Hand-over note after the visit to the aerial filming club

The club's pilots film ridges and coastline while watching live video in goggles. They have asked for a 7-inch long-range FPV quadcopter, ready to fly except for the battery. We expect to sell 2,000 a year.

**What it must do**
- Carry a six-cell lithium pack of 0.6 kg, 22.2 V nominal, which the pilot straps on.
- Give 25 N of thrust from each rotor at full throttle, in bursts.
- Weigh no more than 600 g without the battery.
- Fit their carrying case ready to fly: 450 mm wide and 420 mm long over the turning propellers, and 140 mm high.
- Send usable video from 3 km away.
- Let the pilot set the camera by hand anywhere from level to 35 degrees up, and keep that setting in flight.

**What it must fit**
- Battery plug: XT60.
- Camera: 19 mm wide, with an M2 screw in each side.
- Control boards: M3 screws on a 30.5 mm square.
- Motor feet: four M3 screws on a 19 mm circle.
- Propellers: 5 mm bore, so that spares from the field box fit.
- Radio: their handsets work at 915 MHz and their goggles take analogue video at 5.8 GHz.

**How it is used**
It flies outdoors in dry weather and lands on grass and gravel, often hard. Arms get damaged. A pilot must be able to change one in the field with hand tools and no soldering iron.

**Who builds it**
A small multirotor workshop. It keeps no carbon-fibre sheet, and its moulds won't fill a wall thinner than 1 mm in stiff plastics.

## Design

Places are x across, y toward the tail and z up from the ground, in mm, from the point midway between the motors.

**1. What the loads are**

Four rotors give 100 N. I start from an empty-mass budget of 470 g. With the 600 g pack, thrust over mass is then 100/1.07 = 93 m/s², and the pack presses on its seat with 0.6 × 93 = 56 N. Hovering needs about a ninth of full thrust. The arms and motors therefore have to be sized for bursts.

**2. Where the rotors go**

A propeller sweeps 178 mm. Motors 193 mm apart lengthwise leave 15 mm between the tips. A square layout would save width, but its tips would pass 7.5 mm from the centre line and strike the standoffs beside a 19 mm camera. I set the motors 223 mm apart across. The tips then clear the camera mounts by 5.6 mm. The swept size is 401 x 371 mm.

Diagonal pairs turn the same way, so their torques cancel. The front propellers turn outward at the nose.

**3. Where the battery goes**

A pack underneath would land on gravel or need legs. It goes on top, on a 2 mm rubber pad that lifts it clear of the 1.65 mm screw heads. The aircraft stands on the heads of its eight arm screws.

**4. Arms that can be changed**

A frame cut in one piece has fewer screws, but one bent arm scraps it. I use four separate arms between a bottom plate and a clamp plate, both 3 mm thick.

- **Bending:** the plates grip an arm about 110 mm from its motor. In a 10 x 5 section, 25 × 110 / (10 × 5²/6) = 66 MPa.
- **Material:** in 7075 aluminium the arm alone bends 1.5 mm, and with give in the clamping I estimate 2 mm. Phenolic laminate, at about 10 GPa, would bend some 10 mm. The arms are aluminium and the plates are phenolic.
- **Swing:** the two screws of an arm stand only 10 mm apart. Play in their holes would let a motor swing about 2 mm each way. The four roots therefore run on and butt along both centre lines, with 0.1 mm between them.
- **One shape:** the arm is a plain plate, so two of the four lie face down.

**5. Height between the plates**

The speed controller and flight controller sit one above the other on silicone grommets. Their screws end 22 mm above the bottom plate, so 25 mm standoffs leave 3 mm. The same height lets the camera turn.

**6. Motor and propeller**

| For each rotor | Needed | Available |
|---|---|---|
| Torque at 21,500 rpm | 0.27 N m (estimate) | 0.31 N m peak, 0.15 N m continuous |
| Current | 0.27 / 0.00735 = 37 A | 42 A peak, 20 A continuous |

A smaller geared motor would add teeth to wear and grit to catch. A direct outrunner, wound for 1,300 rpm per volt, should cover the burst without them, but 38 A of 42 A at 25 N is too close to call before a bench test.

The shaft slides in two 6 x 12 x 4 bearings. A solid spacer would leave end play, because two bearings may be 0.24 mm narrow together. An O-ring squeezed by 0.4 mm takes that up. It also carries the thrust to the lower bearing.

The propeller is polycarbonate with three blades and a pitch of 89 mm from radius 40 outward. A 2.3 g blade centred 39.5 mm out pulls 0.0023 × 0.0395 × 2251² = about 460 N. The hub is therefore solid. Toward the trailing edge a blade stays at least 1.1 mm thick until its last 1.6 mm or less, so that the mould fills.

**7. Camera and radio**

Two soft cheeks push onto the nose standoffs and hold the camera by its side screws. Wave washers keep the friction as the cheeks settle. The lens stops against the plates at 14 degrees down and 40 up.

A soft mast on the tail standoffs lifts the video antenna above the battery and leans it back 30 degrees. The 915 MHz dipole is tied under the front right arm, away from the video antenna.

**8. Power and wiring**

For 25 N, full throttle draws about 4 × 38 = 152 A. The speed controller takes 168 A in bursts and the XT60 lead 180 A. The lead is good for 60 A continuously, so the firmware throttles back when the 10 s mean passes that.

Three 18 AWG wires lie on each arm under ties. The camera's wires hang in a loop that gives slack for the whole tilt. The battery lead turns round a rear standoff, which takes only part of a pull on the plug; a tie for the rest isn't in the model yet.

**Making**
- **Plates:** routed phenolic laminate, with all features cut straight through.
- **Arms:** milled to outline from 5 mm plate, tumbled and anodised.
- **Motor bases and bell caps:** turned and milled 7075.
- **Flux rings:** turned S355 steel.
- **Shafts:** turned, hardened and ground 420 stainless.
- **Propellers, cheeks and mast:** moulded. The propeller's hub has 1.5 degrees of draft.
- **Battery pad:** stamped from rubber sheet.
- **Boards:** made as printed circuits.
- **Bought:** wound stators, magnets, bearings, standoffs, fasteners, camera, transmitter, receiver, antennas, capacitor and battery lead.
- **Volume:** 2,000 a year means 8,000 motors; the workshop's capacity has to be checked.

**Assembly**
1. Press six nuts into the bottom plate. Fit the board screws, whose heads lie in the arm layer.
2. Lay in the arms, then fit the clamp plate, arm screws and standoffs.
3. Build the motors. The lower bearing goes in after the bell, so a tight shaft never pushes through the upper bearing's balls. Screw the motors on from below.
4. Fit the receiver and transmitter. Fit the speed controller, solder its wires and bed the capacitor in silicone.
5. Fit the flight controller, camera, mast and antennas, and close the ties.
6. Fit the top plate and pad, and the propellers last.

To change an arm, cut its ties and take out four motor screws and the eight arm screws. The clamp plate comes off and the arm drops out. The motor stays on its wires.

**Check against the brief**

| Target | Verdict |
|---|---|
| 25 N a rotor | To be tested. I estimate 24 N at 21,500 rpm; 25 N needs 2% more speed and about 38 A. |
| 0.6 kg pack, 22.2 V | To be tested. Spread evenly over the 68 mm between standoffs, 56 N gives 476 N mm on a 7.7 mm³ section of the top plate, or 62 MPa. Phenolic laminate breaks near 100 MPa, so the notches at the windows must be worked out, or the plate thickened. |
| 600 g empty | Not shown. The parts add up to about 540 g, over my 470 g budget, because of the arms and motors. The boards' components come on top; if they pass 60 g, the arms must be lightened. |
| 450 x 420 x 140 mm | Met: 401 x 371 x 124 mm. |
| Video from 3 km | To be tested. |
| Camera from level to 35 degrees | Range met: -14 to 40 degrees. Holding in flight is to be tested. |
| Given interfaces | Met: XT60, 19 mm camera on M2, boards on M3 at 30.5 mm, motors on four M3 at 19 mm, 5.05 mm bore, 915 MHz, analogue 5.8 GHz. The handsets' protocol is still to be asked. |
| Hard landings | Not shown. The dipole's ties hang 0.8 mm off the ground, so the dipole must move. The shock on plates and screws is to be worked out. |
| Arm change without soldering | Met, but the clamp plate frees all four arms at once, and the pilot needs new cable ties and thread lock. |

**Weak spots I must mend or test**
- The O-ring's preload should stay above 25 N. I estimate 37 N at the full 0.4 mm of squeeze, but less than 25 N where both bearings are at their narrowest, so the shaft may then lift slightly under thrust. A thicker thrust washer must make up the squeeze there.
- On arms that give 2 mm, a motor and propeller with their share of the arm, about 75 g, ring at about 65 Hz. Flight tuning has to cope with that, or the arms must be made deeper and narrower, which stiffens them without adding mass.
- The windings are open for cooling and the air gap is 0.2 mm, so grit can get in. A screen or a wider gap has still to be designed.
- There is no fuse; whether the club wants one is an open question. Unplugging the battery isolates everything.
- The heat in the speed controller's copper at the battery return needs proving.

design.py (build123d, millimetres) builds the pieces and their assembly, and ends with product, the parts list, where each made piece names the folder of its shop programs. Its other words: bodies: what moves as one, the first standing still; joins: how the copies of a body hold; joints: a tree, each at 0 in the pose drawn; holds_by: the pair that keeps a setting, or hand, or load; stops: copies that meet at the end of a range; cables: drawn only; order: each copy with the way it comes from, and how far; show: about six seconds of the product at work; in_place: wound, tied or threaded where it sits; carries: the load of its use; yearly: how many are made in a year; spec: the ratings, loads, sizes and flows of such a product; drives: what moves each axis; tools: tool points with their payload; balances: it walks, flies, swims or balances. Part 1 of 2:

FILE: design.py
"""7-inch long-range FPV quadcopter. The nose points to -y; the aircraft's right side is -x."""
import math

from build123d import *


# ---------------------------------------------------------------- frame
MOTOR_X, MOTOR_Y = 111.5, 96.5
ARM_ANGLE = 34.5  # from the cross axis
CORNERS = [(-1, -1), (1, -1), (1, 1), (-1, 1)]  # front right, front left, rear left, rear right
HEAD_H, HEAD_D = 1.65, 5.7  # ISO 7380 M3; the aircraft stands on the heads of its arm screws
CLAMP_T = 3
ARM_T, ARM_W = 5, 10
BOTTOM_T, TOP_T, PAD_T = 3, 2, 2  # the pad keeps the battery off the screws' heads
STANDOFF_L, STANDOFF_D = 25, 5
STANDOFF_THREAD = 7
CLAMP_Z = HEAD_H
ARM_Z = CLAMP_Z + CLAMP_T
ARM_TOP = ARM_Z + ARM_T
DECK = ARM_TOP + BOTTOM_T
TOP_Z = DECK + STANDOFF_L
ROOF = TOP_Z + TOP_T
M3_CLEAR, M2_CLEAR = 3.2, 2.2
NOSE_POST, FRONT_POST, REAR_POST, TAIL_POST = (15.5, -73), (9.3, -40), (9.3, 28), (9.7, 78)
OUTER_BOLT = (19.1, 25.4)
INNER_BOLT = REAR_POST  # the rear arms share this screw with a standoff
PRESS_NUT_HOLE = 4.2
WINDOW_R = 0.8
RELIEF_D = 1.1
CHEEK_SLOT_X, CHEEK_SLOT_W = 10.5, 2.6

# Outlines are the half at +x, as (x, y, corner radius).
TOP_OUTLINE = [(0, -73, 0), (6.8, -73, 9), (9.9, -82.2, 1), (19.4, -78.2, 8), (19.4, -70.4, 3), (14.8, -65.4, 3), (14.8, -46, 5),
               (15.8, -43, 5), (15.8, -38, 3), (13.3, -34.5, 3), (13.3, 21, 3), (16.2, 25.5, 3), (16.2, 31.5, 3), (13.6, 36, 4),
               (12.6, 48, 10), (10.2, 59, 3), (14.7, 66.5, 3), (14.3, 74, 8), (13, 80, 2), (8.3, 83.4, 1), (5, 76.5, 3), (0, 73, 1)]
LATTICE_Y = -6
LATTICE_INNER = [(1.6, 2.2), (10.2, 2.2), (1.6, 11.5)]  # the three triangles of a quarter, from the lattice's middle
LATTICE_SIDE = [(1.6, 15.3), (9.6, 6.4), (9.6, 24.2)]
LATTICE_END = [(1.5, 19), (9.4, 27.6), (1.5, 36.6)]
EYE = [(1.3, -66.6), (6.4, -60.7), (8.7, -63.4), (7.2, -72.3), (2.4, -69.9)]
BROW = [(0, -46, 3), (7.6, -48.7, 0.8), (7.6, -50.5, 0.8), (0, -50.5, 0)]
TAIL_WINDOW = [(0, 59.4, 1), (4.2, 56.8, 1), (6, 36.6, 1), (0, 32, 1)]
GILL_AT, GILL_PITCH, GILL_L, GILL_W, GILL_ANGLE = (11.7, -58.2), 6, 3.7, 1.7, -22
TOP_CHEEK_SLOTS = [(-46, 3), (-71.7, 3.6)]  # y, length
SMA_Y, SMA_D, SMA_SCREW_X, SMA_SCREW_D = 66.6, 7, 6.3, 2  # seat of a flanged SMA socket
PAD_OUTLINE = [(0, -24.2, 0.5), (12.9, -38.4, 0.6), (12.9, 20.6, 3), (15.9, 25, 3), (15.9, 30.6, 3), (13.3, 35.2, 4), (12.3, 47, 10),
               (10.2, 57.4, 0.6), (7, 58.4, 1), (4.8, 56.4, 1), (7, 35, 1), (0, 30.2, 1)]
PAD_END, PAD_SCREW_HOLE = [(1.6, 13.2), (9, 20.7), (1.6, 27.2)], 6.2
BOTTOM_OUTLINE = [(0, -87.8, 20), (6.6, -86.4, 1.2), (9.6, -90, 1.5), (19.1, -83, 11), (19.1, -69, 5), (16.6, -64, 5), (16.6, -41, 5),
                  (24, -33, 2), (22.9, -25, 8), (21.3, -19, 8), (21.6, 14, 5), (23.7, 20, 5), (23.7, 31, 3), (17.8, 39, 5),
                  (17.2, 50, 10), (13.6, 71, 10), (13.4, 82, 3.5), (6, 82, 2), (4, 79, 2), (0, 79, 0)]
BOTTOM_CHEEK_SLOTS = [(-81, 4.4)]
BOTTOM_WINDOWS = [[(0, 6, 2), (7, -3, 2), (0, -12, 2)], [(0, 66, 2), (5.5, 62, 2), (5.5, 53, 2), (0, 49, 2)]]
CLAMP_OUTLINE = [(0, 32.5, 0), (12, 32.5, 5), (22.9, 29.4, 3.5), (22.9, 22, 3.5), (13.2, 13.5, 6), (13.2, -10, 6), (22.9, -22, 3.5),
                 (22.9, -29.4, 3.5), (12, -32.5, 5), (0, -32.5, 0)]
KEY_HOLE = 2.5  # for the hex key of the front stack screws
# An arm has its motor at the origin, runs along +x to the body, and has +y toward the aircraft's cross axis.
ARM_SHANK = [(112, -6.3, 20), (102, -ARM_W / 2, 20), (15, -ARM_W / 2, 6), (8.6, -10.4, 3.5), (0, -9.6, 6), (-10.3, -10.3, 3.6), (-10.3, 11, 4),
             (0, 10.4, 6), (8, 13.2, 1.5), (18.5, ARM_W / 2, 6), (107, ARM_W / 2, 10)]
# The root is given as the rear left one lies in the aircraft. The four butt along both centre lines, so a knock cannot swing an arm on its screws.
ROOT_PLAY = 0.05
ARM_ROOT = [(23.4, 23, 3), (18.6, 20.9, 2), (13.6, 22.6, 2.5), (5, 16, 6), (4, ROOT_PLAY, 0.5), (ROOT_PLAY, ROOT_PLAY, 0.5), (ROOT_PLAY, 27.6, 1)]
ARM_SHAFT_HOLE = 7

# ---------------------------------------------------------------- motor 2807, 1300 rpm/V; z = 0 on the arm
MOTOR_PCD = 19  # four M3, the standard foot of 28 mm motors
FOOT_D, FOOT_T, SCALLOP_D, SCALLOP_AT = 25.6, 4.5, 13, 15
TUBE_D, TUBE_SHOULDER_D, TUBE_BORE, TUBE_TOP = 13.95, 15.5, 10.6, 17.5
BEARING_D, BEARING_BORE, BEARING_W = 12, 6, 4  # MR126ZZ
BEARING_SEAT = 11.99  # a light press
SHAFT_Z, O_RING_CORD = 2.2, 1.5
O_RING_GAP = 1.1  # 0.4 of squeeze, which outlasts the 0.24 that two bearings may be narrow
WASHER_D, WASHER_T = 9.5, 0.5  # the O-ring lies between two washers as wide as it spreads
THRUST_BORE = 6.1  # the upper washer slides on the shaft, bears on the inner ring alone and keeps the rubber off the shield
THRUST_Z = SHAFT_Z + O_RING_GAP
BEARING_Z = (THRUST_Z + WASHER_T, TUBE_TOP - BEARING_W)
STATOR_D, STATOR_H, STATOR_BORE, STATOR_Z, SLOTS = 28, 7, 14, 9.2, 12
TOOTH_W, YOKE_D, SHOE_T, COIL_OVER = 2, 16.6, 0.9, 2
BELL_D, RING_BORE, RING_Z, RING_H = 33.4, 30.8, 5.5, 13.8  # the wall carries the magnets' flux under its knee
POLES, MAGNET_H, MAGNET_ARC, AIR_GAP, GLUE = 14, 8, 20, 0.2, 0.03
MAGNET_Z = STATOR_Z + (STATOR_H - MAGNET_H) / 2
SPIGOT_Z, SPIGOT_BORE, CAP_UNDER = MAGNET_Z + MAGNET_H, 29, 18.7
COMB_H, COMB_W, COMB_D = 2, 1.35, RING_BORE - 0.1  # a tooth of the cap stands between each two magnets and sets their pitch
COMB_ANGLE = (MAGNET_ARC + 360 / POLES) / 2
SERRATIONS, SERRATION_DEPTH, SEAT_RECESS_D, SEAT_RECESS = 24, 0.4, 9, 0.15  # the ridges between these 90 degree grooves bite the hub
RING_TOP = RING_Z + RING_H
RIM_Z, RIM_D, CROWN_Z, SEAT_D, SEAT_Z = 20.1, 30.6, 21.5, 13, 22
SPOKES, SPOKE_W, WINDOW_IN, WINDOW_OUT, SPOKE_R = 8, (1.2, 2.3), 7.4, 14.4, 1.1
PRESS, RING_PRESS = 0.03, 0.08  # interference of the cap on the shaft and in the ring
LEAD_IN = 0.3
SHAFT_TOP, SHAFT_BORE, STUD_D = 37, 2.5, 5  # stud M5 x 0.8
JOURNAL_D = 5.995  # it slides in its bearings, so the O-ring preloads them and the bell pulls off
COLLAR_D, THREAD_Z, END_THREAD = 7.5, 27, 6
BELL_ANGLES = [25, 2, 43, 36]
VOLTS, RATED_AMPS, PEAK_AMPS = 22.2, 20, 42

# ---------------------------------------------------------------- propeller 7 x 3.5, three blades; z = 0 on its seat
BLADES, HUB_D, HUB_H, HUB_BORE, DRAFT = 3, 14, 7, 5.05, 1.5  # the hub is solid, since it carries the blades' pull
ROOT_BLEND, CAMBER, THICKEST_AT = 1, 0.06, 0.25
LAND, TAIL_L = 1.1, 1.6  # the shop's moulds fill no wall under 1, so a blade thins to its edge only over the last 1.6
CHORD_STEPS = 7  # points from the nose to the tail, close together round the nose
# The pitch is 89 from radius 40 outward. At 21,500 rpm the propeller gives 24 N for 0.27 N m and each blade pulls 460 N:
# 24 MPa in the blade, 21 in the hub and 39 in the root's blend, of the 62 at which PC yields. Hovering takes a ninth of that.
# Rows: radius, leading edge y and z, trailing edge y and z, thickness.
BLADE = [(3, 4.4, 4, -4.6, 2.1, 4.2), (7, 5.2, 4.5, -5.6, 1.7, 3.9), (11, 6.4, 5.5, -6.9, 1, 3.3), (16, 7.9, 6.7, -8.3, 0.2, 2.7), (22, 8.9, 7.5, -9.2, -0.3, 2.3),
         (30, 9.1, 7.5, -9.5, -0.5, 2), (40, 8.8, 6.8, -9, 0.5, 1.8), (50, 8.2, 6.3, -8.4, 1.6, 1.7), (60, 7.3, 5.9, -7.4, 2.4, 1.6),
         (70, 6, 5.6, -6.2, 3.1, 1.5), (78, 4.9, 5.4, -5, 3.6, 1.5), (84, 3.7, 5.3, -4, 4, 1.4), (87.3, 2.2, 5.1, -3.4, 4.2, 1.4),
         (89, -0.2, 4.9, -3.1, 4.4, 1.4)]
PROP_ANGLES = [3.5, 48.5, 50.5, -2.5]
# 1.6 N m on the nut, of which its insert takes 0.5, clamps the hub with 1100 N. At full speed 900 N are left, and the seat holds 1.2 N m or more.
PROP_NUT_H, PROP_NUT_FLANGE, PROP_NUT_AF = 5.5, 11.8, 8

# ---------------------------------------------------------------- board stack
STACK_Y, STACK_PITCH, STACK_HOLE = -3, 30.5, 4  # the standard 30.5 mm square
BOARD_T, BOARD_R = 1.6, 3
ESC_W, ESC_L, ESC_TAB = 42, 42, (26, 2.5)  # a tab at each end
FC_W = 39
NUT_H, LOCK_NUT_H = 2.4, 4
GROMMET_D, GROMMET_THIN, GROMMET_THICK = 6, 2, 3.5
ESC_Z = DECK + NUT_H + GROMMET_THIN
FC_Z = ESC_Z + BOARD_T + 2 * GROMMET_THICK
STACK_TOP = FC_Z + BOARD_T + GROMMET_THIN
PHASE_PADS, PHASE_HOLE = [(18.9, 2.9), (18.9, 8.7), (9.3, 21.5)], 1.4  # of one motor, from the middle of the board
BATTERY_PAD_X, BATTERY_PAD_Y, BATTERY_HOLE = 3.4, 20.2, 3.4
ESC_SOCKET_Y, FC_SOCKET_Y, SOCKET = -20.6, -16.6, (10, 4.3, 2.9)  # JST SH, eight ways, under the front edge of each board
USB_X, USB = -16.3, (7.3, 8.9, 3.2)  # USB-C
FC_PAD_Y, FC_PAD_PITCH = 17.6, 2.4
CAMERA_PAD_X, RECEIVER_PAD_X, VTX_PAD_X = -9.6, 2.4, 2.4  # first pad of each row
CAPACITOR_D, CAPACITOR_L, CAPACITOR_Y = 10, 20, 23  # its vent has 4 of room before the transmitter
BED_W, BED_L, BED_H, BED_UNDER = 8, 14, 2.6, 0.6  # the can lies in a bed of silicone, so its legs carry no load
CAPACITOR_Z = DECK + BED_UNDER + CAPACITOR_D / 2

# ---------------------------------------------------------------- camera, video and radio
CAMERA_W, CAMERA_BACK, CAMERA_FRONT = 19, 5, 4  # the 19 mm micro size, with M2 side holes
LENS_D, LENS_L, LOCK_RING_D, LOCK_RING = 14, 17, 16, (8.5, 11.5)
PIVOT_Y, PIVOT_Z, TILT = -67, 23.5, 20
TILT_RANGE = (-14, 40)
SLEEVE_D, SLEEVE_BORE, SLEEVE_LEAD_IN = 8.4, 4.9, 0.4  # a hand pushes the soft sleeves over the standoffs
CHEEK_H, CHEEK_T, CHEEK_BACK, HEAD_ROOM = 22, 2.5, 4, 5.4
WAVE_WASHER = (M2_CLEAR, 5, 0.5)  # DIN 137, which keeps the camera's friction as the cheek settles
MAST_LEAN, MAST_FOOT = 30, (82, 14)  # y and z of the mast axis' origin
STEM_FROM, MAST_TO, MAST_D, MAST_BORE, MAST_SLIT = 6, 73, (8.7, 7.6), 3.15, 2.4
MAST_SLEEVE_Z, MAST_WEB_H, MAST_WEB_T, MAST_WEB_Y = 18, 10, 3, 87.2
MAST_TIE_AT = 62
STEM_D, NECK_D, NECK_AT, RADOME_D, RADOME_AT, RADOME_H, RADOME_SEAM = 3.4, 5.7, 106.8, 16, 110.8, 12, 2.5
VTX_Y, VTX_W, VTX_L, VTX_PITCH, VTX_LIFT = 59.5, 36, 25, 20, 6
VTX_Z = DECK + VTX_LIFT
SINK_W, SINK_BASE, FIN_H, FIN, FIN_PITCH = 26, 4, 3, (3, 1.2), (4.3, 3)
RECEIVER_Y, RECEIVER = -50, (18, 11, 3.5)
DIPOLE_AT, DIPOLE_SKEW, DIPOLE_L, DIPOLE_HUB_L, DIPOLE_HUB_D, DIPOLE_STEM_D = 33, 3, 136, 39, 4, 3
DIPOLE_ROD_D, DIPOLE_TIP_D, DIPOLE_TIP_L, DIPOLE_STEM_L = 1.9, 3.2, 14.5, 10

# ---------------------------------------------------------------- leads and ties
WIRE_D, SIGNAL_D, BATTERY_WIRE_D = 2.3, 0.9, 4.2  # 18, 28 and 12 AWG, in silicone
BARE_D = BATTERY_HOLE - 0.1  # the tinned end of a battery wire
SHRINK_FROM, SHRINK_L, SHRINK_T = 17.5, 9.5, 0.35
TIE_W, TIE_T, TIE_HEAD, TIE_BITE = 2.5, 1, (4.7, 3.6, 5), 0.15
MOTOR_TIE_AT, DIPOLE_TIE_AT = 20.5, 40.5
HUB_TIE_SKEW = -38  # a second tie crosses the dipole's hub, so that it neither swivels nor slides
ARM_TIES_AT = [(61, 99), (63, 102), (60, 101), (58, 101)]
LEAD_PATH = [(-9.5, 38.4, 30.5), (-19.2, 41.4, 33.9), (-36.2, 48.6, 45.9), (-48.7, 57.8, 52.8), (-57.3, 63.5, 57)]
LEAD_SECTION, LEAD_PITCH = (10, 6), 4.5
PLUG_HEADING, PLUG_PITCH, PLUG_ROLL = 160, 26, -15
XT60_W, XT60_T, XT60_L, XT60_COVER_L, XT60_PIN_PITCH, XT60_PIN_D = 15.6, 8.1, 14.5, 10.5, 7.2, 3.5  # XT60
XT60_LIP, XT60_TONGUE, XT60_GROOVE_Y = (1, 0.3), (1.2, 5, 0.8), -3.6

BASE = (Align.CENTER, Align.CENTER, Align.MIN)


def both(*points):
    """Each point and its twin across the centre line."""
    return [(side * x, y) for x, y in points for side in (-1, 1)]


def outline(corners):
    """A closed face through (x, y, corner radius)."""
    points, edges, ends = [Vector(x, y) for x, y, _ in corners], [], []
    for before, here, after, (*_, radius) in zip(points[-1:] + points, points, points[1:] + points[:1], corners):
        back, on = (before - here).normalized(), (after - here).normalized()
        reach = radius / math.tan(math.radians(back.get_angle(on)) / 2)
        ends.append((here + back * reach, here + on * reach, -back))
    for (start, end, heading), following in zip(ends, ends[1:] + ends[:1]):
        if start != end:
            edges.append(Edge.make_tangent_arc(start, heading, end))
        edges.append(Edge.make_line(end, following[0]))
    face = Face(Wire(edges))
    return face if face.normal_at().Z > 0 else -face


def mirrored(half):
    """All the corners of an outline, from its half at +x."""
    return [c for c in half + [(-x, y, r) for x, y, r in reversed(half) if x] if c[0] or c[2]]


def symmetric(half):
    return outline(mirrored(half))


def window(points, side=1, way=1, y0=0):
    return [(side * x, y0 + way * y, WINDOW_R) for x, y in points]


def lattice(*triangles):
    """Each triangle in all four quarters of the lattice."""
    return [window(points, side, way, LATTICE_Y) for points in triangles for side, way in CORNERS]


def slot_reliefs(slots):
    inset = 0.2
    return [(x + i * (CHEEK_SLOT_W / 2 - inset), y + j * (length / 2 - inset))
            for at, length in slots for x, y in both((CHEEK_SLOT_X, at)) for i, j in CORNERS]


def cheek_slots(slots):
    return [Pos(x, y) * RectangleRounded(CHEEK_SLOT_W, length, RELIEF_D / 2).face() for at, length in slots for x, y in both((CHEEK_SLOT_X, at))]


def turned(profile):
    """The solid that an (r, z) profile sweeps about z."""
    with BuildPart() as solid:
        with BuildSketch(Plane.XZ):
            Polygon(*profile, align=None)
        revolve(axis=Axis.Z)
    return solid.part


def on_arm(x, y):
    """Where a point of the rear left quarter lies in an arm's coordinates."""
    c, s = math.cos(math.radians(ARM_ANGLE)), math.sin(math.radians(ARM_ANGLE))
    return (MOTOR_X - x) * c + (MOTOR_Y - y) * s, (x - MOTOR_X) * s + (MOTOR_Y - y) * c


POSTS = both(NOSE_POST, FRONT_POST, REAR_POST, TAIL_POST)
PRESS_NUTS = both(OUTER_BOLT, (OUTER_BOLT[0], -OUTER_BOLT[1]), (INNER_BOLT[0], -INNER_BOLT[1]))
ARM_BOLTS = PRESS_NUTS + both(INNER_BOLT)
STACK_HOLES = [(i * STACK_PITCH / 2, j * STACK_PITCH / 2) for i, j in CORNERS]
STACK_POSTS = [(x, STACK_Y + y) for x, y in STACK_HOLES]
VTX_HOLES = [(i * VTX_PITCH / 2, j * VTX_PITCH / 2) for i, j in CORNERS]
VTX_POSTS = [(x, VTX_Y + y) for x, y in VTX_HOLES]
MOTOR_HOLES = [(i * MOTOR_PCD / 8 ** 0.5, j * MOTOR_PCD / 8 ** 0.5) for i, j in CORNERS]


# ================================================================ frame
def top_windows():
    return [outline(w) for w in (*lattice(LATTICE_INNER, LATTICE_SIDE, LATTICE_END), window(EYE), window(EYE, -1), mirrored(BROW), mirrored(TAIL_WINDOW))]


def pad_windows():
    return [*lattice(LATTICE_INNER, LATTICE_SIDE), window(PAD_END), window(PAD_END, -1)]


def top_slots():
    gills = [Pos(side * GILL_AT[0], GILL_AT[1] + k * GILL_PITCH) * SlotOverall(GILL_L, GILL_W, rotation=side * GILL_ANGLE).face()
             for side in (-1, 1) for k in (-1, 0, 1)]
    return gills + cheek_slots(TOP_CHEEK_SLOTS)


def plate(thickness, shape, windows, holes):
    """A routed plate; holes are {diameter: places}."""
    with BuildPart() as part:
        extrude(shape, thickness)
        if windows:
            extrude(Sketch(windows), thickness, mode=Mode.SUBTRACT)
        for diameter, places in holes.items():
            with Locations(*places):
                Hole(diameter / 2)
    return part.part


TOP_HOLES = {M3_CLEAR: POSTS, SMA_D: [(0, SMA_Y)], SMA_SCREW_D: both((SMA_SCREW_X, SMA_Y)), RELIEF_D: slot_reliefs(TOP_CHEEK_SLOTS)}
BOTTOM_HOLES = {M3_CLEAR: POSTS + STACK_POSTS, PRESS_NUT_HOLE: PRESS_NUTS, M2_CLEAR: VTX_POSTS, RELIEF_D: slot_reliefs(BOTTOM_CHEEK_SLOTS)}
CLAMP_HOLES = {M3_CLEAR: ARM_BOLTS, KEY_HOLE: STACK_POSTS[:2]}
ARM_HOLES = {M3_CLEAR: MOTOR_HOLES + [on_arm(*OUTER_BOLT), on_arm(*INNER_BOLT)], ARM_SHAFT_HOLE: [(0, 0)]}


def make_top_plate():
    return plate(TOP_T, symmetric(TOP_OUTLINE), top_windows() + top_slots(), TOP_HOLES)


def make_bottom_plate():
    return plate(BOTTOM_T, symmetric(BOTTOM_OUTLINE), [symmetric(w) for w in BOTTOM_WINDOWS] + cheek_slots(BOTTOM_CHEEK_SLOTS), BOTTOM_HOLES)


def make_clamp_plate():
    return plate(CLAMP_T, symmetric(CLAMP_OUTLINE), [], CLAMP_HOLES)


def make_arm():
    root = [(*on_arm(x, y), radius) for x, y, radius in ARM_ROOT]
    return plate(ARM_T, outline(ARM_SHANK + root), [], ARM_HOLES)


def make_battery_pad():
    return plate(PAD_T, symmetric(PAD_OUTLINE), [outline(w) for w in pad_windows()], {PAD_SCREW_HOLE: both(REAR_POST)})


def make_standoff():
    with BuildPart() as standoff:
        Cylinder(STANDOFF_D / 2, STANDOFF_L, align=BASE)
        chamfer(standoff.edges().filter_by(GeomType.CIRCLE), LEAD_IN)
        Hole(2.5 / 2)  # tapping size, right through
        with Locations((0, 0, 0), (0, 0, STANDOFF_L - STANDOFF_THREAD)):
            Cylinder(3 / 2, STANDOFF_THREAD, align=BASE, mode=Mode.SUBTRACT)  # M3
    return standoff.part


# ================================================================ motor
def make_motor_base():
    seat, tube, c = BEARING_SEAT / 2, TUBE_D / 2, LEAD_IN
    with BuildPart() as base:
        add(turned([(seat + c, 0), (FOOT_D / 2, 0), (FOOT_D / 2, FOOT_T), (TUBE_SHOULDER_D / 2, FOOT_T), (TUBE_SHOULDER_D / 2, STATOR_Z),
                    (tube, STATOR_Z), (tube, TUBE_TOP - c), (tube - c, TUBE_TOP), (seat + c, TUBE_TOP), (seat, TUBE_TOP - c), (seat, BEARING_Z[1]),
                    (TUBE_BORE / 2, BEARING_Z[1]), (TUBE_BORE / 2, BEARING_Z[0] + BEARING_W), (seat, BEARING_Z[0] + BEARING_W), (seat, c)]))
        with PolarLocations(SCALLOP_AT, 4):  # cooling air, and the way out for the leads
            Hole(SCALLOP_D / 2)
        with Locations(*MOTOR_HOLES):
            Hole(3 / 2)  # M3
    return base.part


def make_stator_core():
    with BuildPart() as core:
        with BuildSketch(Plane.XY.offset(STATOR_Z)):
            Circle(STATOR_D / 2)
            Circle(STATOR_D / 2 - SHOE_T, mode=Mode.SUBTRACT)
            with PolarLocations(STATOR_D / 2, SLOTS, 180 / SLOTS):
                Rectangle(3, 1.5, mode=Mode.SUBTRACT)  # slot openings
            with PolarLocations((STATOR_D + YOKE_D) / 4 - 0.4, SLOTS):
                Rectangle((STATOR_D - YOKE_D) / 2, TOOTH_W)
            Circle(YOKE_D / 2)
            Circle(STATOR_BORE / 2, mode=Mode.SUBTRACT)
        extrude(amount=STATOR_H)
    return core.part


def make_winding():
    inner, outer, middle = YOKE_D / 2 + 0.05, STATOR_D / 2 - SHOE_T - 0.4, STATOR_Z + STATOR_H / 2
    with BuildPart() as coil:
        for radius, width in ((inner, 4), (outer, 5.8)):
            with BuildSketch(Plane.YZ.offset(radius)), Locations((0, middle)):
                RectangleRounded(width, STATOR_H + 2 * COIL_OVER, 1.8)
        loft()
        with Locations((inner, 0, middle)):
            Box(STATOR_D, TOOTH_W, STATOR_H, mode=Mode.SUBTRACT)
    with BuildPart() as winding:
        with PolarLocations(0, SLOTS):
            add(coil.part)
        with Locations((0, 0, STATOR_Z - COIL_OVER + 0.4)):  # the links from coil to coil
            Cylinder(inner + 1.2, 1, align=BASE)
            Cylinder(inner + 0.3, 1, align=BASE, mode=Mode.SUBTRACT)
    return winding.part


def make_bearing_ring(outer):
    """The outer ring with its shields, or the inner ring."""
    with BuildPart() as ring:
        add(turned([(4.2, 0.2), (5.2, 0.2), (5.2, 0), (BEARING_D / 2, 0), (BEARING_D / 2, BEARING_W), (5.2, BEARING_W), (5.2, BEARING_W - 0.2), (4.2, BEARING_W - 0.2)]
                   if outer else [(BEARING_BORE / 2, 0), (4.15, 0), (4.15, BEARING_W), (BEARING_BORE / 2, BEARING_W)]))
    return ring.part


def make_flux_ring():
    with BuildPart() as ring:
        with BuildSketch(Plane.XY.offset(RING_Z)):
            Circle(BELL_D / 2)
            Circle(RING_BORE / 2, mode=Mode.SUBTRACT)
        extrude(amount=RING_H)
        chamfer(ring.edges().filter_by(GeomType.CIRCLE).group_by(Axis.Z)[0].sort_by(SortBy.RADIUS)[-1], LEAD_IN)
    return ring.part


def make_magnet():
    with BuildPart() as magnet:
        with BuildSketch(Plane.XZ), Locations((STATOR_D / 2 + AIR_GAP, MAGNET_Z)):
            Rectangle((RING_BORE - STATOR_D) / 2 - AIR_GAP - GLUE, MAGNET_H, align=Align.MIN)
        revolve(axis=Axis.Z, revolution_arc=MAGNET_ARC)
    return magnet.part


def bell_window():
    """The opening between two spokes, about +x."""
    with BuildSketch() as opening:
        Circle(WINDOW_OUT)
        Circle(WINDOW_IN, mode=Mode.SUBTRACT)
        edge = [Vector(r, -w / 2).rotate(Axis.Z, 180 / SPOKES) for r, w in zip((WINDOW_IN - 1, WINDOW_OUT + 2), SPOKE_W)]
        Polygon(*[(p.X, -p.Y) for p in edge], *[(p.X, p.Y) for p in reversed(edge)], align=None, mode=Mode.INTERSECT)
        fillet(opening.vertices(), SPOKE_R)
    return opening.sketch.face()


def make_bell_cap():
    spigot, bore, c, opening = (RING_BORE + RING_PRESS) / 2, BEARING_BORE / 2, LEAD_IN, bell_window()
    with BuildPart() as groove:
        with BuildSketch(Plane.YZ):
            Polygon((0, 0), (SERRATION_DEPTH, SERRATION_DEPTH), (-SERRATION_DEPTH, SERRATION_DEPTH), align=None)
        extrude(amount=(SEAT_D - SEAT_RECESS_D) / 2 + 1)
        Cone(0, SERRATION_DEPTH, SERRATION_DEPTH, align=BASE)
    with BuildPart() as cap:
        add(turned([(bore + c, CAP_UNDER), (SPIGOT_BORE / 2, CAP_UNDER), (SPIGOT_BORE / 2, SPIGOT_Z), (COMB_D / 2, SPIGOT_Z), (spigot, SPIGOT_Z + c),
                    (spigot, RING_TOP), (BELL_D / 2, RING_TOP), (BELL_D / 2, RIM_Z - c), (BELL_D / 2 - c, RIM_Z), (RIM_D / 2, RIM_Z),
                    (SEAT_D / 2 + 0.5, CROWN_Z), (SEAT_D / 2, SEAT_Z), (bore, SEAT_Z), (bore, CAP_UNDER + c)]))
        with BuildSketch(Plane.XY.offset(SPIGOT_Z)), PolarLocations(0, SPOKES, 180 / SPOKES):
            add(opening)
        extrude(amount=SEAT_Z - SPIGOT_Z, mode=Mode.SUBTRACT)
        with BuildSketch(Plane.XY.offset(SPIGOT_Z)):
            with PolarLocations(COMB_D / 2, POLES, COMB_ANGLE):
                Rectangle(COMB_D - SPIGOT_BORE + 1, COMB_W)
            Circle(COMB_D / 2, mode=Mode.INTERSECT)
            Circle(SPIGOT_BORE / 2, mode=Mode.SUBTRACT)
        extrude(amount=-COMB_H)
        with Locations((0, 0, SEAT_Z)):
            Hole(SEAT_RECESS_D / 2, SEAT_RECESS)
        with Locations((0, 0, SEAT_Z - SERRATION_DEPTH)), PolarLocations(SEAT_RECESS_D / 2 - SERRATION_DEPTH, SERRATIONS):
            add(groove.part, mode=Mode.SUBTRACT)
    return cap.part


def make_shaft():
    journal, seat, stud, c = JOURNAL_D / 2, (BEARING_BORE + PRESS) / 2, STUD_D / 2, LEAD_IN
    seat_top = SEAT_Z - 0.2
    with BuildPart() as shaft:
        add(turned([(SHAFT_BORE / 2, SHAFT_Z), (journal - c, SHAFT_Z), (journal, SHAFT_Z + c), (journal, TUBE_TOP), (COLLAR_D / 2, TUBE_TOP),
                    (COLLAR_D / 2, CAP_UNDER), (seat, CAP_UNDER), (seat, seat_top - c), (seat - c, seat_top), (stud, seat_top),
                    (stud, SHAFT_TOP - 0.5), (stud - 0.5, SHAFT_TOP), (SHAFT_BORE / 2, SHAFT_TOP)]))
        with Locations((0, 0, SHAFT_Z)):
            Cylinder(3 / 2, END_THREAD, align=BASE, mode=Mode.SUBTRACT)  # M3
    return shaft.part


def make_ring(bore, diameter, height):
    """A washer, spacer or sleeve."""
    with BuildPart() as ring:
        Cylinder(diameter / 2, height, align=BASE)
        Hole(bore / 2)
    return ring.part


def make_o_ring():
    with BuildPart() as ring:
        Torus((BEARING_BORE + O_RING_CORD) / 2, O_RING_CORD / 2)
    return ring.part


# ================================================================ propeller
def camber_point(row, hand, s):
    """On the middle line of a section, at s of the chord behind the nose."""
    radius, lead_y, lead_z, trail_y, trail_z, _ = row
    chord = lead_y - trail_y
    return Vector(radius, hand * (lead_y - s * chord), lead_z + s * (trail_z - lead_z) + CAMBER * chord * 4 * s * (1 - s))


def blade_section(row, hand):
    """An aerofoil: an elliptical nose, a taper, and an ogival tail, which is short and round at the root."""
    radius, lead_y, _, trail_y, _, thickness = row
    tail_l = min(TAIL_L, (lead_y - trail_y) / 6, radius / 14)
    reach = 1 - tail_l / (lead_y - trail_y)
    slope = camber_point(row, hand, 1) - camber_point(row, hand, reach)
    land = LAND * slope.length / tail_l
    steps, points = range(-CHORD_STEPS, CHORD_STEPS + 1), []
    for k in steps:
        s = (k / CHORD_STEPS) ** 2
        if s < THICKEST_AT:
            depth = thickness * math.sqrt(1 - (1 - s / THICKEST_AT) ** 2)
        else:
            depth = thickness - (thickness - land) * ((s - THICKEST_AT) / (1 - THICKEST_AT)) ** 2
        points.append(camber_point(row, hand, s * reach) + (0, 0, math.copysign(depth / 2, k)))
    skin = Edge.make_spline(points, parameters=list(steps))
    tail = Edge.make_spline([skin @ 1, skin @ 0], [(skin % end) * 4 * slope.length for end in (1, 0)], parameters=[0, 1], scale=False)
    return Wire([skin, tail])


def propeller(hand):
    """Hand 1 turns anticlockwise seen from above, -1 clockwise."""
    taper = HUB_H * math.tan(math.radians(DRAFT)) / 2
    blade = Solid.make_loft([blade_section(row, hand) for row in BLADE])
    with BuildPart() as prop:
        Cone(HUB_D / 2 - taper, HUB_D / 2 + taper, HUB_H, align=BASE, rotation=(0, 0, 180 / BLADES))
        with PolarLocations(0, BLADES):
            add(blade)
        fillet(prop.edges(Select.NEW), ROOT_BLEND)
        Hole(HUB_BORE / 2)
    return prop.part


def make_propeller_ccw():
    return propeller(1)


def make_propeller_cw():
    return propeller(-1)


def make_propeller_nut():
    with BuildPart() as nut:
        with BuildSketch():
            RegularPolygon(PROP_NUT_AF / 2, 6, major_radius=False)
        extrude(amount=PROP_NUT_H - 1.3)
        add(turned([(0, 0), (PROP_NUT_FLANGE / 2, 0), (PROP_NUT_FLANGE / 2, 0.7), (3.8, 1.7), (3.8, PROP_NUT_H - 0.6), (3.2, PROP_NUT_H), (0, PROP_NUT_H)]))
        Hole(STUD_D / 2)
    return nut.part


# ================================================================ boards and their fittings
def esc_outline():
    w, length, (tab_w, tab_l) = ESC_W / 2, ESC_L / 2, ESC_TAB
    end = [(w, length, BOARD_R), (tab_w / 2, length, 1), (tab_w / 2, length + tab_l, 1), (0, length + tab_l, 0)]
    return symmetric([(x, -y, r) for x, y, r in reversed(end)] + end)


def fc_outline():
    return outline([(i * FC_W / 2, j * FC_W / 2, BOARD_R) for i, j in CORNERS])


def make_speed_controller():
    phases = [(i * x, j * y) for i, j in CORNERS for x, y in PHASE_PADS]
    return plate(BOARD_T, esc_outline(), [], {STACK_HOLE: STACK_HOLES, PHASE_HOLE: phases, BATTERY_HOLE: both((BATTERY_PAD_X, BATTERY_PAD_Y))})


def make_flight_controller():
    return plate(BOARD_T, fc_outline(), [], {STACK_HOLE: STACK_HOLES})


def make_grommet():
    """The board lies on z = 0; the thick flange is above it."""
    r, neck, top = GROMMET_D / 2, STACK_HOLE / 2, BOARD_T + GROMMET_THICK
    with BuildPart() as grommet:
        add(turned([(1.5, -GROMMET_THIN), (r - 0.4, -GROMMET_THIN), (r, 0.4 - GROMMET_THIN), (r, 0), (neck, 0), (neck, BOARD_T), (r, BOARD_T),
                    (r, top - 0.4), (r - 0.4, top), (1.5, top)]))
    return grommet.part


def make_harness_socket():
    with BuildPart() as socket:
        Box(*SOCKET, align=BASE)
        with Locations((0, -SOCKET[1] / 2 - 0.75, 0.3)):  # the plug in it
            Box(SOCKET[0] - 1, 1.5, SOCKET[2] - 0.6, align=BASE)
    return socket.part


def make_usb_socket():
    length, width, height = USB
    with BuildPart() as socket:
        with BuildSketch(Plane.YZ.offset(-length / 2)), Locations((0, height / 2)):
            RectangleRounded(width, height, 1.3)
        extrude(amount=length)
        with BuildSketch(Plane.YZ.offset(-length / 2)), Locations((0, height / 2)):
            RectangleRounded(width - 0.6, height - 0.6, 1)
            Rectangle(6.6, 0.7, mode=Mode.SUBTRACT)  # the tongue
        extrude(amount=length - 1.2, mode=Mode.SUBTRACT)
    return socket.part


def make_capacitor():
    """It lies along +y from its bung at the origin; the legs are soldered under the battery pads."""
    leg_z, reach = ESC_Z - CAPACITOR_Z - 0.4, CAPACITOR_Y - STACK_Y - BATTERY_PAD_Y
    with BuildPart() as capacitor:
        with BuildSketch(Plane.XZ):
            Circle(CAPACITOR_D / 2)
        extrude(amount=-CAPACITOR_L)
        fillet(capacitor.edges().filter_by(GeomType.CIRCLE), 0.6)
        with BuildSketch(Plane.XZ), Locations(*both((2.5, leg_z))):
            Circle(0.4)
        extrude(amount=reach)
    return capacitor.part


def make_capacitor_bed():
    with BuildPart() as bed:
        with BuildSketch():
            RectangleRounded(BED_W, BED_L, 2)
        extrude(amount=BED_H)
        with Locations((0, 0, CAPACITOR_Z - DECK)):
            Cylinder(CAPACITOR_D / 2, CAPACITOR_L, rotation=(90, 0, 0), mode=Mode.SUBTRACT)
    return bed.part


PLUG = Location(LEAD_PATH[-1]) * Rot(Z=PLUG_HEADING) * Rot(Y=-PLUG_PITCH) * Rot(X=PLUG_ROLL)


def lead_frames():
    """Planes square to the taped lead, with x across its two wires."""
    plug = Plane(PLUG)
    path = Edge.make_spline([Vector(p) for p in LEAD_PATH], [Vector(-1, 0.25, 0.25).normalized(), plug.x_dir])
    frames = []
    for k in range(9):
        along, across = path % (k / 8), Vector(0.3, 1, 0.1) * (1 - k / 8) - plug.y_dir * (k / 8)
        frames.append(Plane(path @ (k / 8), across - along * across.dot(along), along))
    return frames


def make_battery_wire(side):
    """From its hole at that side of the speed controller, over the capacitor and through the taped length, to its pin in the plug."""
    plug, hole = Plane(PLUG), Vector(side * BATTERY_PAD_X, STACK_Y + BATTERY_PAD_Y, ESC_Z)
    start, heading = hole + (0, 0, BOARD_T + BATTERY_WIRE_D / 2), Vector(0, 0.6, 0.8)
    between = [(side * 3.9, 23.5, 25.8), (-4.7, 30, 28) if side < 0 else (0.6, 33, 28.4)]
    taped = [frame.shift_origin(frame.from_local_coords((side * LEAD_PITCH / 2, 0, 0))) for frame in lead_frames()]
    pin = plug.from_local_coords((XT60_COVER_L, -side * XT60_PIN_PITCH / 2, 0))
    with BuildPart() as wire:
        with BuildLine():
            Spline(start, *between, taped[0].origin, tangents=[heading, taped[0].z_dir])
        with BuildSketch(Plane(start, z_dir=heading)):
            Circle(BATTERY_WIRE_D / 2)
        sweep()
        for plane in (Plane(hole), Plane(hole + (0, 0, BOARD_T)), Plane(start, (1, 0, 0), heading)):
            with BuildSketch(plane):
                Circle(BARE_D / 2)
        loft(ruled=True)
        for frames in (taped, [taped[-1], Plane(pin, taped[-1].x_dir, plug.x_dir)]):
            with BuildSketch(*frames):
                Circle(BATTERY_WIRE_D / 2)
            loft()
    return wire.part


def make_lead_wrap():
    with BuildPart() as wrap:
        for frame in lead_frames():
            with BuildSketch(frame):
                SlotOverall(*LEAD_SECTION)
        loft()
        for frame in lead_frames():
            with BuildSketch(frame):
                SlotOverall(LEAD_PITCH + BATTERY_WIRE_D + 0.15, BATTERY_WIRE_D + 0.1)
        loft(mode=Mode.SUBTRACT)
    return wrap.part


def xt60_section(shrink=0):
    w, t = XT60_W / 2 - shrink, XT60_T / 2 - shrink
    return outline([(-w, -t + 2.4, 0.4), (-w + 2.4, -t, 0.4), (w, -t, 0.6), (w, t, 0.6), (-w + 2.4, t, 0.4), (-w, t - 2.4, 0.4)])


def make_xt60_plug():
    shell, lip, mouth, front = xt60_section(), xt60_section(-XT60_LIP[1]), xt60_section(0.8), XT60_COVER_L + XT60_L
    with BuildPart() as plug:
        extrude(Plane.YZ.offset(XT60_COVER_L) * shell, XT60_L)
        extrude(Plane.YZ.offset(XT60_COVER_L) * lip, XT60_LIP[0])
        extrude(Plane.YZ.offset(front) * mouth, -8, mode=Mode.SUBTRACT)
        with Locations(*[(XT60_COVER_L, 0, side * XT60_T / 2) for side in (-1, 1)]):
            Box(2 * XT60_TONGUE[0], XT60_TONGUE[1], 2 * XT60_TONGUE[2], mode=Mode.SUBTRACT)  # for the cover's tongues
        with Locations(*[(front, XT60_GROOVE_Y, side * XT60_T / 2) for side in (-1, 1)]):
            Box(2 * (XT60_L - XT60_LIP[0]), 1.2, 0.6, mode=Mode.SUBTRACT)
        with BuildSketch(Plane.YZ.offset(front - 8)), GridLocations(XT60_PIN_PITCH, 0, 2, 1):
            Circle(XT60_PIN_D / 2)
        extrude(amount=7)
        with Locations(*[(XT60_COVER_L + 3.5, 1.8, side * XT60_T / 2) for side in (-1, 1)]), GridLocations(0, 1.5, 1, 6):
            Box(3, 0.7, 0.6, mode=Mode.SUBTRACT)  # finger grip
    return plug.part


def make_xt60_cover():
    sections = [Plane.YZ * xt60_section(0.9), Plane.YZ.offset(XT60_COVER_L) * xt60_section(0.1)]
    room = [Plane.YZ.offset(x) * SlotOverall(pitch + BATTERY_WIRE_D + play, BATTERY_WIRE_D + play).face()
            for x, pitch, play in ((0, LEAD_PITCH, 0.8), (XT60_COVER_L, XT60_PIN_PITCH, 1.6))]
    with BuildPart() as cover:
        loft(sections)
        loft(room, mode=Mode.SUBTRACT)
        length, width, depth = XT60_TONGUE
        with Locations(*[(XT60_COVER_L + length / 2, 0, side * (XT60_T - depth - 0.1) / 2) for side in (-1, 1)]):
            Box(length, width, depth - 0.1)
    return cover.part


# ================================================================ camera, video and radio
def make_camera():
    """It looks along +z from its pivot."""
    r, (ring_from, ring_to) = LENS_D / 2, LOCK_RING
    with BuildPart() as camera:
        with Locations((0, 0, -CAMERA_BACK)):
            Box(CAMERA_W, CAMERA_W, CAMERA_BACK + CAMERA_FRONT, align=BASE)
        chamfer(camera.edges().filter_by(Axis.X), 1)
        add(turned([(0, CAMERA_FRONT), (r + 1.5, CAMERA_FRONT), (r + 0.3, ring_from - 1.5), (r + 0.3, ring_from), (LOCK_RING_D / 2, ring_from),
                    (LOCK_RING_D / 2, ring_to), (r, ring_to), (r, LENS_L - 0.5), (r - 0.5, LENS_L), (r - 1.1, LENS_L), (r - 1.3, LENS_L - 0.5),
                    (r - 2.1, LENS_L - 0.5), (r - 2.6, LENS_L - 1.2), (0, LENS_L - 1.2)]))
        with Locations((0, 0, ring_from)), PolarLocations(LOCK_RING_D / 2, 30):
            Box(0.7, 0.7, ring_to - ring_from, align=BASE, mode=Mode.SUBTRACT)  # knurl of the lock ring
        for side in (-1, 1):
            with Locations(Plane((side * CAMERA_W / 2, 0, 0), z_dir=(side, 0, 0))):
                Hole(1, 3.5)  # M2
    return camera.part


def make_lens_glass():
    with BuildPart() as glass:
        with BuildSketch(Plane.XZ):
            with BuildLine():
                RadiusArc((4.2, LENS_L - 1.2), (0, LENS_L - 0.2), -9.3)
                Polyline((0, LENS_L - 0.2), (0, LENS_L - 1.2), (4.2, LENS_L - 1.2))
            make_face()
        revolve(axis=Axis.Z)
    return glass.part


CHEEK_FACE = CAMERA_W / 2 - NOSE_POST[0]  # from the standoff's axis
CHEEK_PIVOT = (PIVOT_Y - NOSE_POST[1], PIVOT_Z - TOP_Z + CHEEK_H)


def sleeve_mouth():
    """The lead-in at the foot of a sleeve's bore."""
    return turned([(0, 0), (SLEEVE_BORE / 2 + SLEEVE_LEAD_IN, 0), (SLEEVE_BORE / 2, 2 * SLEEVE_LEAD_IN), (0, 2 * SLEEVE_LEAD_IN)])


def cheek(side):
    """About its standoff; side 1 is the aircraft's left."""
    r, inner, outer, back = SLEEVE_D / 2, CHEEK_FACE, CHEEK_FACE + CHEEK_T, CHEEK_PIVOT[0] + CHEEK_BACK
    web = outline([(side * x, y, radius) for x, y, radius in [(inner, back, 1), (outer, back, 1), (outer, 0, 0), (-1, 0, 0), (-1, -r + 0.6, 0), (inner, -1.8, 1.5)]])
    with BuildPart() as part:
        with BuildSketch():
            Circle(r)
            add(web)
            Circle(SLEEVE_BORE / 2, mode=Mode.SUBTRACT)
        extrude(amount=CHEEK_H)
        add(sleeve_mouth(), mode=Mode.SUBTRACT)
        with Locations(Plane((side * outer, *CHEEK_PIVOT), z_dir=(side, 0, 0))):
            Hole(M2_CLEAR / 2, CHEEK_T)
            Cylinder(HEAD_ROOM / 2, 2 * SLEEVE_D, align=BASE, mode=Mode.SUBTRACT)
    return part.part


def make_left_cheek():
    return cheek(1)


def make_right_cheek():
    return cheek(-1)


MAST_AXIS = Location((0, *MAST_FOOT), (-MAST_LEAN, 0, 0))

def make_mast():
    (post_x, post_y), mouth = TAIL_POST, sleeve_mouth()
    tube = MAST_AXIS * turned([(0, 0), (MAST_D[0] / 2, 0), (MAST_D[1] / 2, MAST_TO - 0.6), (MAST_D[1] / 2 - 0.6, MAST_TO), (0, MAST_TO)])
    web = symmetric([(0, MAST_WEB_Y - MAST_WEB_T / 2, 0), (2.5, MAST_WEB_Y - MAST_WEB_T / 2, 0), (post_x - 2, post_y, 0), (post_x + 2, post_y, 0),
                     (3.7, MAST_WEB_Y + MAST_WEB_T / 2, 0), (0, MAST_WEB_Y + MAST_WEB_T / 2, 0)])
    with BuildPart() as mast:
        add(tube)
        split(bisect_by=Plane.XY.offset(MAST_SLEEVE_Z))
        extrude(Pos(Z=MAST_SLEEVE_Z) * web, MAST_WEB_H)
        with Locations(*[(x, y, MAST_SLEEVE_Z) for x, y in both(TAIL_POST)]):
            Cylinder(SLEEVE_D / 2, TOP_Z - MAST_SLEEVE_Z, align=BASE)
            Cylinder(SLEEVE_BORE / 2, TOP_Z - MAST_SLEEVE_Z, align=BASE, mode=Mode.SUBTRACT)
            add(mouth, mode=Mode.SUBTRACT)
        with BuildSketch(Plane(MAST_AXIS)):  # the channel that the stem snaps into
            Circle(MAST_BORE / 2)
            Rectangle(MAST_SLIT, 2 * MAST_D[0], align=(Align.CENTER, Align.MAX))
        extrude(amount=MAST_TO, mode=Mode.SUBTRACT)
    return mast.part


def make_antenna_stem():
    with BuildPart() as stem, Locations((0, 0, STEM_FROM)):
        Cylinder(STEM_D / 2, NECK_AT - STEM_FROM, align=BASE)
    return stem.part


def make_antenna_cap():
    with BuildPart() as cap:
        with Locations((0, 0, RADOME_AT)):
            Cylinder(RADOME_D / 2, RADOME_H, align=BASE)
        fillet(cap.edges().filter_by(GeomType.CIRCLE), 1.8)
        add(turned([(0, NECK_AT), (NECK_D / 2 - 0.8, NECK_AT), (NECK_D / 2, NECK_AT + 1), (NECK_D / 2, RADOME_AT), (0, RADOME_AT)]))
        with Locations((0, 0, RADOME_AT + RADOME_SEAM)):
            Torus(RADOME_D / 2, 0.2, mode=Mode.SUBTRACT)  # where the shell meets its floor
    return cap.part


def make_vtx_board():
    with BuildPart() as board:
        with BuildSketch():
            RectangleRounded(VTX_W, VTX_L, 2.5)
        extrude(amount=BOARD_T)
        with Locations(*VTX_HOLES):
            Hole(M2_CLEAR / 2)
        with Locations((VTX_W / 2 + 0.3, -1.5, BOARD_T)):
            Box(4, 6.5, 3, align=BASE)  # channel button
    return board.part


def make_vtx_sink():
    with BuildPart() as sink:
        with BuildSketch(Plane.XY.offset(BOARD_T)):
            RectangleRounded(SINK_W, VTX_L - 1, 1.5)
        extrude(amount=SINK_BASE)
        with BuildSketch(Plane.XY.offset(BOARD_T + SINK_BASE)), GridLocations(*FIN_PITCH, 5, 6):
            Rectangle(*FIN)
        extrude(amount=FIN_H)
        with Locations(*[(x, y, BOARD_T) for x, y in VTX_HOLES]):
            Cylinder(1, SINK_BASE, align=BASE, mode=Mode.SUBTRACT)  # M2
    return sink.part


VTX_PLUG_AT, VTX_PLUG = (18, -10.5), (6.5, 9, 3.5)
MMCX_AT = (-15.8, -1.5)


def make_vtx_plug():
    with BuildPart() as plug, Locations((*VTX_PLUG_AT, BOARD_T)):
        Box(*VTX_PLUG, align=BASE)
        chamfer(plug.edges().filter_by(Axis.Z), 0.5)
    return plug.part


def make_vtx_jack():
    with BuildPart() as jack, Locations((*MMCX_AT, BOARD_T)):
        Box(4, 8, 3.6, align=BASE)  # MMCX, with the antenna's angled plug in it
        chamfer(jack.edges().filter_by(Axis.Y).group_by(Axis.Z)[-1], 0.8)
    return jack.part


def make_receiver():
    with BuildPart() as receiver:
        Box(*RECEIVER, align=BASE)
        fillet(receiver.edges().filter_by(Axis.X), 1)
    return receiver.part


def make_dipole():
    """The stem runs along +x under the arm, whose underside is z = 0."""
    half, rod, tip = DIPOLE_L / 2, DIPOLE_ROD_D / 2, DIPOLE_TIP_D / 2
    side = [(DIPOLE_HUB_D / 2, 9), (1.6, DIPOLE_HUB_L / 2), (rod, DIPOLE_HUB_L / 2 + 0.5), (rod, half - DIPOLE_TIP_L), (tip, half - DIPOLE_TIP_L + 1.5),
            (tip, half - 1), (tip - 0.7, half), (0, half)]
    bar = Location((0, 0, -DIPOLE_STEM_D / 2), (90, DIPOLE_SKEW, 0)) * turned([(r, -z) for r, z in reversed(side)] + side)
    with BuildPart() as dipole:
        add(bar)
        with BuildSketch(Plane.YZ), Locations((0, -DIPOLE_STEM_D / 2)):
            RectangleRounded(DIPOLE_STEM_D + 1, DIPOLE_STEM_D, 1)
        extrude(amount=DIPOLE_STEM_L)
        with Locations((0, 0, DIPOLE_STEM_D / 2), (0, 0, -1.5 * DIPOLE_STEM_D)):
            Box(2 * DIPOLE_HUB_D, DIPOLE_HUB_L + 2, DIPOLE_STEM_D, mode=Mode.SUBTRACT)  # the hub is flat above and below
    return dipole.part


# ================================================================ sleeves and ties
def make_shrink_sleeve():
    with BuildPart() as sleeve:
        with BuildSketch(Plane.YZ), Locations((0, WIRE_D / 2 + SHRINK_T)):
            SlotOverall(3 * WIRE_D + 2 * SHRINK_T, WIRE_D + 2 * SHRINK_T)
            SlotOverall(3 * WIRE_D, WIRE_D, mode=Mode.SUBTRACT)
        extrude(amount=SHRINK_L)
    return sleeve.part


def make_arm_tie(above, below=0, skew=0):
    """Drawn round an arm (its top is z = 0) and what lies above and below it, square or at a skew; the head is at +y."""
    w, low = ARM_W / 2, -ARM_T - below
    under = [(w, -ARM_T, 0), (2, low, 0), (-2, low, 0), (-w, -ARM_T, 0)] if below and not skew else [(w, low, 0), (-w, low, 0)]
    bundle = outline([(-w, above, WIRE_D - 0.1), (w, above, WIRE_D - 0.1), *under])
    head_x = (w + TIE_T) * math.tan(math.radians(skew))
    with BuildPart() as tie:
        with BuildSketch(Plane.YZ):
            add(bundle)
            offset(amount=TIE_T)
            add(bundle, mode=Mode.SUBTRACT)
        extrude(amount=ARM_W, both=True)
        Box(TIE_W, 3 * ARM_W, 3 * ARM_W, rotation=(0, 0, -skew), mode=Mode.INTERSECT)
        with BuildSketch(Plane.XY.offset(0.6)), Locations((head_x, w + TIE_HEAD[1] / 2 + 0.4)):
            RectangleRounded(*TIE_HEAD[:2], 0.7)
        extrude(amount=-TIE_HEAD[2])
        with Locations((head_x, w + TIE_HEAD[1] / 2 + 0.8, -TIE_HEAD[2])):
            Box(TIE_W, TIE_T, 4)  # the cut tail
    return tie.part


def make_mast_tie():
    r = (MAST_D[0] + (MAST_D[1] - MAST_D[0]) * (MAST_TIE_AT - TIE_W / 2) / MAST_TO) / 2
    with BuildPart() as tie:
        Cylinder(r + TIE_T, TIE_W)
        with Locations((-r - TIE_HEAD[1] / 2 + 0.3, 0, 0)):
            Box(TIE_HEAD[1], TIE_HEAD[2], TIE_HEAD[0])
        Hole(r)
    return tie.part


# ================================================================ standard parts
def make_button_screw(length):
    """ISO 7380 M3."""
    with BuildPart() as screw:
        with BuildSketch(Plane.XZ):
            with BuildLine():
                Polyline((1.3, HEAD_H), (0, HEAD_H), (0, -length), (1.15, -length), (1.5, 0.35 - length), (1.5, 0), (HEAD_D / 2, 0), (HEAD_D / 2, 0.25))
                RadiusArc((HEAD_D / 2, 0.25), (1.3, HEAD_H), -3)
            make_face()
        revolve(axis=Axis.Z)
        with BuildSketch(Plane.XY.offset(HEAD_H)):
            RegularPolygon(1, 6, major_radius=False)
        extrude(amount=-1.1, mode=Mode.SUBTRACT)
    return screw.part


def make_cap_screw(length):
    """ISO 4762 M2."""
    with BuildPart() as screw:
        add(turned([(0, -length), (0.75, -length), (1, 0.25 - length), (1, 0), (1.9, 0), (1.9, 1.8), (1.75, 2), (0, 2)]))
        with BuildSketch(Plane.XY.offset(2)):
            RegularPolygon(0.75, 6, major_radius=False)
        extrude(amount=-1.1, mode=Mode.SUBTRACT)
    return screw.part


def make_nut():
    """ISO 4032 M3."""
    with BuildPart() as nut:
        with BuildSketch():
            RegularPolygon(5.5 / 2, 6, major_radius=False)
        extrude(amount=NUT_H)
        add(turned([(1.5, 0), (2.75, 0), (3.3, 0.35), (3.3, NUT_H - 0.35), (2.75, NUT_H), (1.5, NUT_H)]), mode=Mode.INTERSECT)
    return nut.part


def make_lock_nut():
    """ISO 10511 M3."""
    hexagon = make_nut()
    with BuildPart() as nut:
        add(hexagon)
        add(turned([(1.5, NUT_H), (2.6, NUT_H), (2.6, LOCK_NUT_H - 0.4), (2.2, LOCK_NUT_H), (1.5, LOCK_NUT_H)]))
    return nut.part


def make_press_nut():
    with BuildPart() as nut:
        add(turned([(1.5, -0.9), (PRESS_NUT_HOLE / 2, -0.9), (PRESS_NUT_HOLE / 2, 0), (3.15, 0), (3.15, 1.5), (1.5, 1.5)]))
    return nut.part


# ================================================================ places
def arm_plane(corner):
    """On the arm's top at its motor: x toward the body, z up."""
    i, j = corner
    return Plane((i * MOTOR_X, j * MOTOR_Y, ARM_TOP), (-i * math.cos(math.radians(ARM_ANGLE)), -j * math.sin(math.radians(ARM_ANGLE)), 0), (0, 0, 1))


def arm_place(corner):
    """Two of the four arms lie face down."""
    return arm_plane(corner).location * (Pos(Z=-ARM_T) if corner[0] == corner[1] else Rot(X=180))


def tie_place(corner, along, forward=False):
    """The head faces the cross axis, or the nose."""
    inward = 0 if corner[0] == corner[1] else 180
    return arm_plane(corner).location * Pos(X=along) * Rot(Z=inward + 180 * (forward and corner[1] < 0))


def upright(points, z):
    return [Location((x, y, z)) for x, y in points]


def inverted(points, z):
    return [Location((x, y, z), (180, 0, 0)) for x, y in points]


MOTORS = [arm_plane(corner).location for corner in CORNERS]
BELLS = [Location((i * MOTOR_X, j * MOTOR_Y, ARM_TOP), (0, 0, angle)) for (i, j), angle in zip(CORNERS, BELL_ANGLES)]
PROPS = [Location((i * MOTOR_X, j * MOTOR_Y, ARM_TOP + SEAT_Z), (0, 0, angle)) for (i, j), angle in zip(CORNERS, PROP_ANGLES)]
CAMERA = Location((0, PIVOT_Y, PIVOT_Z), (90 - TILT, 0, 0))
CHEEK_SEATS = [Location((side * (CAMERA_W / 2 + CHEEK_T), PIVOT_Y, PIVOT_Z), (0, side * 90, 0)) for side in (-1, 1)]
VTX = Location((0, VTX_Y, VTX_Z))
SOCKETS = [(STACK_Y + ESC_SOCKET_Y, ESC_Z), (STACK_Y + FC_SOCKET_Y, FC_Z)]
ARM_TIES = [tie_place(c, at) for c, places in zip(CORNERS, ARM_TIES_AT) for at in places]

if __name__ == "__main__":
    arm, standoff, press_nut, nut, grommet = make_arm(), make_standoff(), make_press_nut(), make_nut(), make_grommet()
    base, core, winding, ring, magnet = make_motor_base(), make_stator_core(), make_winding(), make_flux_ring(), make_magnet()
    cap, shaft, outer_ring, inner_ring = make_bell_cap(), make_shaft(), make_bearing_ring(True), make_bearing_ring(False)
    o_ring, washer, prop_nut = make_o_ring(), make_ring(M3_CLEAR, WASHER_D, WASHER_T), make_propeller_nut()
    cw, ccw, socket, spacer = make_propeller_cw(), make_propeller_ccw(), make_harness_socket(), make_ring(M2_CLEAR, 4, VTX_LIFT)
    sleeve, arm_tie, motor_tie = make_shrink_sleeve(), make_arm_tie(WIRE_D + 0.1), make_arm_tie(WIRE_D + 2 * SHRINK_T - TIE_BITE)
    lock_nut, wave_washer, thrust_washer = make_lock_nut(), make_ring(*WAVE_WASHER), make_ring(THRUST_BORE, WASHER_D, WASHER_T)
    m3 = {length: make_button_screw(length) for length in (5, 8, 10, 14, 16, 25)}
    m2 = {length: make_cap_screw(length) for length in (6, 14)}
    assembly = Compound(children=[
        Location((0, 0, ARM_TOP)) * make_bottom_plate(),  # Bottom plate-1
        Location((0, 0, CLAMP_Z)) * make_clamp_plate(),  # Clamp plate-1
        Location((0, 0, TOP_Z)) * make_top_plate(),  # Top plate-1
        Location((0, 0, ROOF)) * make_battery_pad(),  # Battery pad-1
        *[arm_place(corner) * arm for corner in CORNERS],  # Arm
        *[place * standoff for place in upright(POSTS, DECK)],  # Standoff
        *[place * press_nut for place in upright(PRESS_NUTS, DECK)],  # Press nut
        *[place * m3[14] for place in inverted(PRESS_NUTS, CLAMP_Z)],  # Arm screw
        *[place * m3[16] for place in inverted(both(REAR_POST), CLAMP_Z)],  # Long arm screw
        *[place * m3[8] for place in inverted(both(NOSE_POST, FRONT_POST, TAIL_POST), ARM_TOP) + upright(POSTS, ROOF)],  # Plate screw
        *[motor * base for motor in MOTORS],  # Motor base
        *[motor * place * m3[10] for motor in MOTORS for place in inverted(MOTOR_HOLES, -ARM_T)],  # Motor screw
        *[motor * core for motor in MOTORS],  # Stator core
        *[motor * winding for motor in MOTORS],  # Stator winding
        *[motor * Pos(Z=z) * outer_ring for motor in MOTORS for z in BEARING_Z],  # Bearing outer ring
        *[bell * Pos(Z=z) * inner_ring for bell in BELLS for z in BEARING_Z],  # Bearing inner ring
        *[bell * ring for bell in BELLS],  # Flux ring
        *[bell * Rot(Z=360 * k / POLES) * magnet for bell in BELLS for k in range(POLES)],  # Magnet
        *[bell * cap for bell in BELLS],  # Bell cap
        *[bell * shaft for bell in BELLS],  # Shaft
        *[bell * Pos(Z=THRUST_Z) * thrust_washer for bell in BELLS],  # Thrust washer
        *[bell * Pos(Z=SHAFT_Z + O_RING_GAP / 2) * o_ring for bell in BELLS],  # Shaft O-ring
        *[bell * Pos(Z=SHAFT_Z - WASHER_T) * washer for bell in BELLS],  # Shaft washer
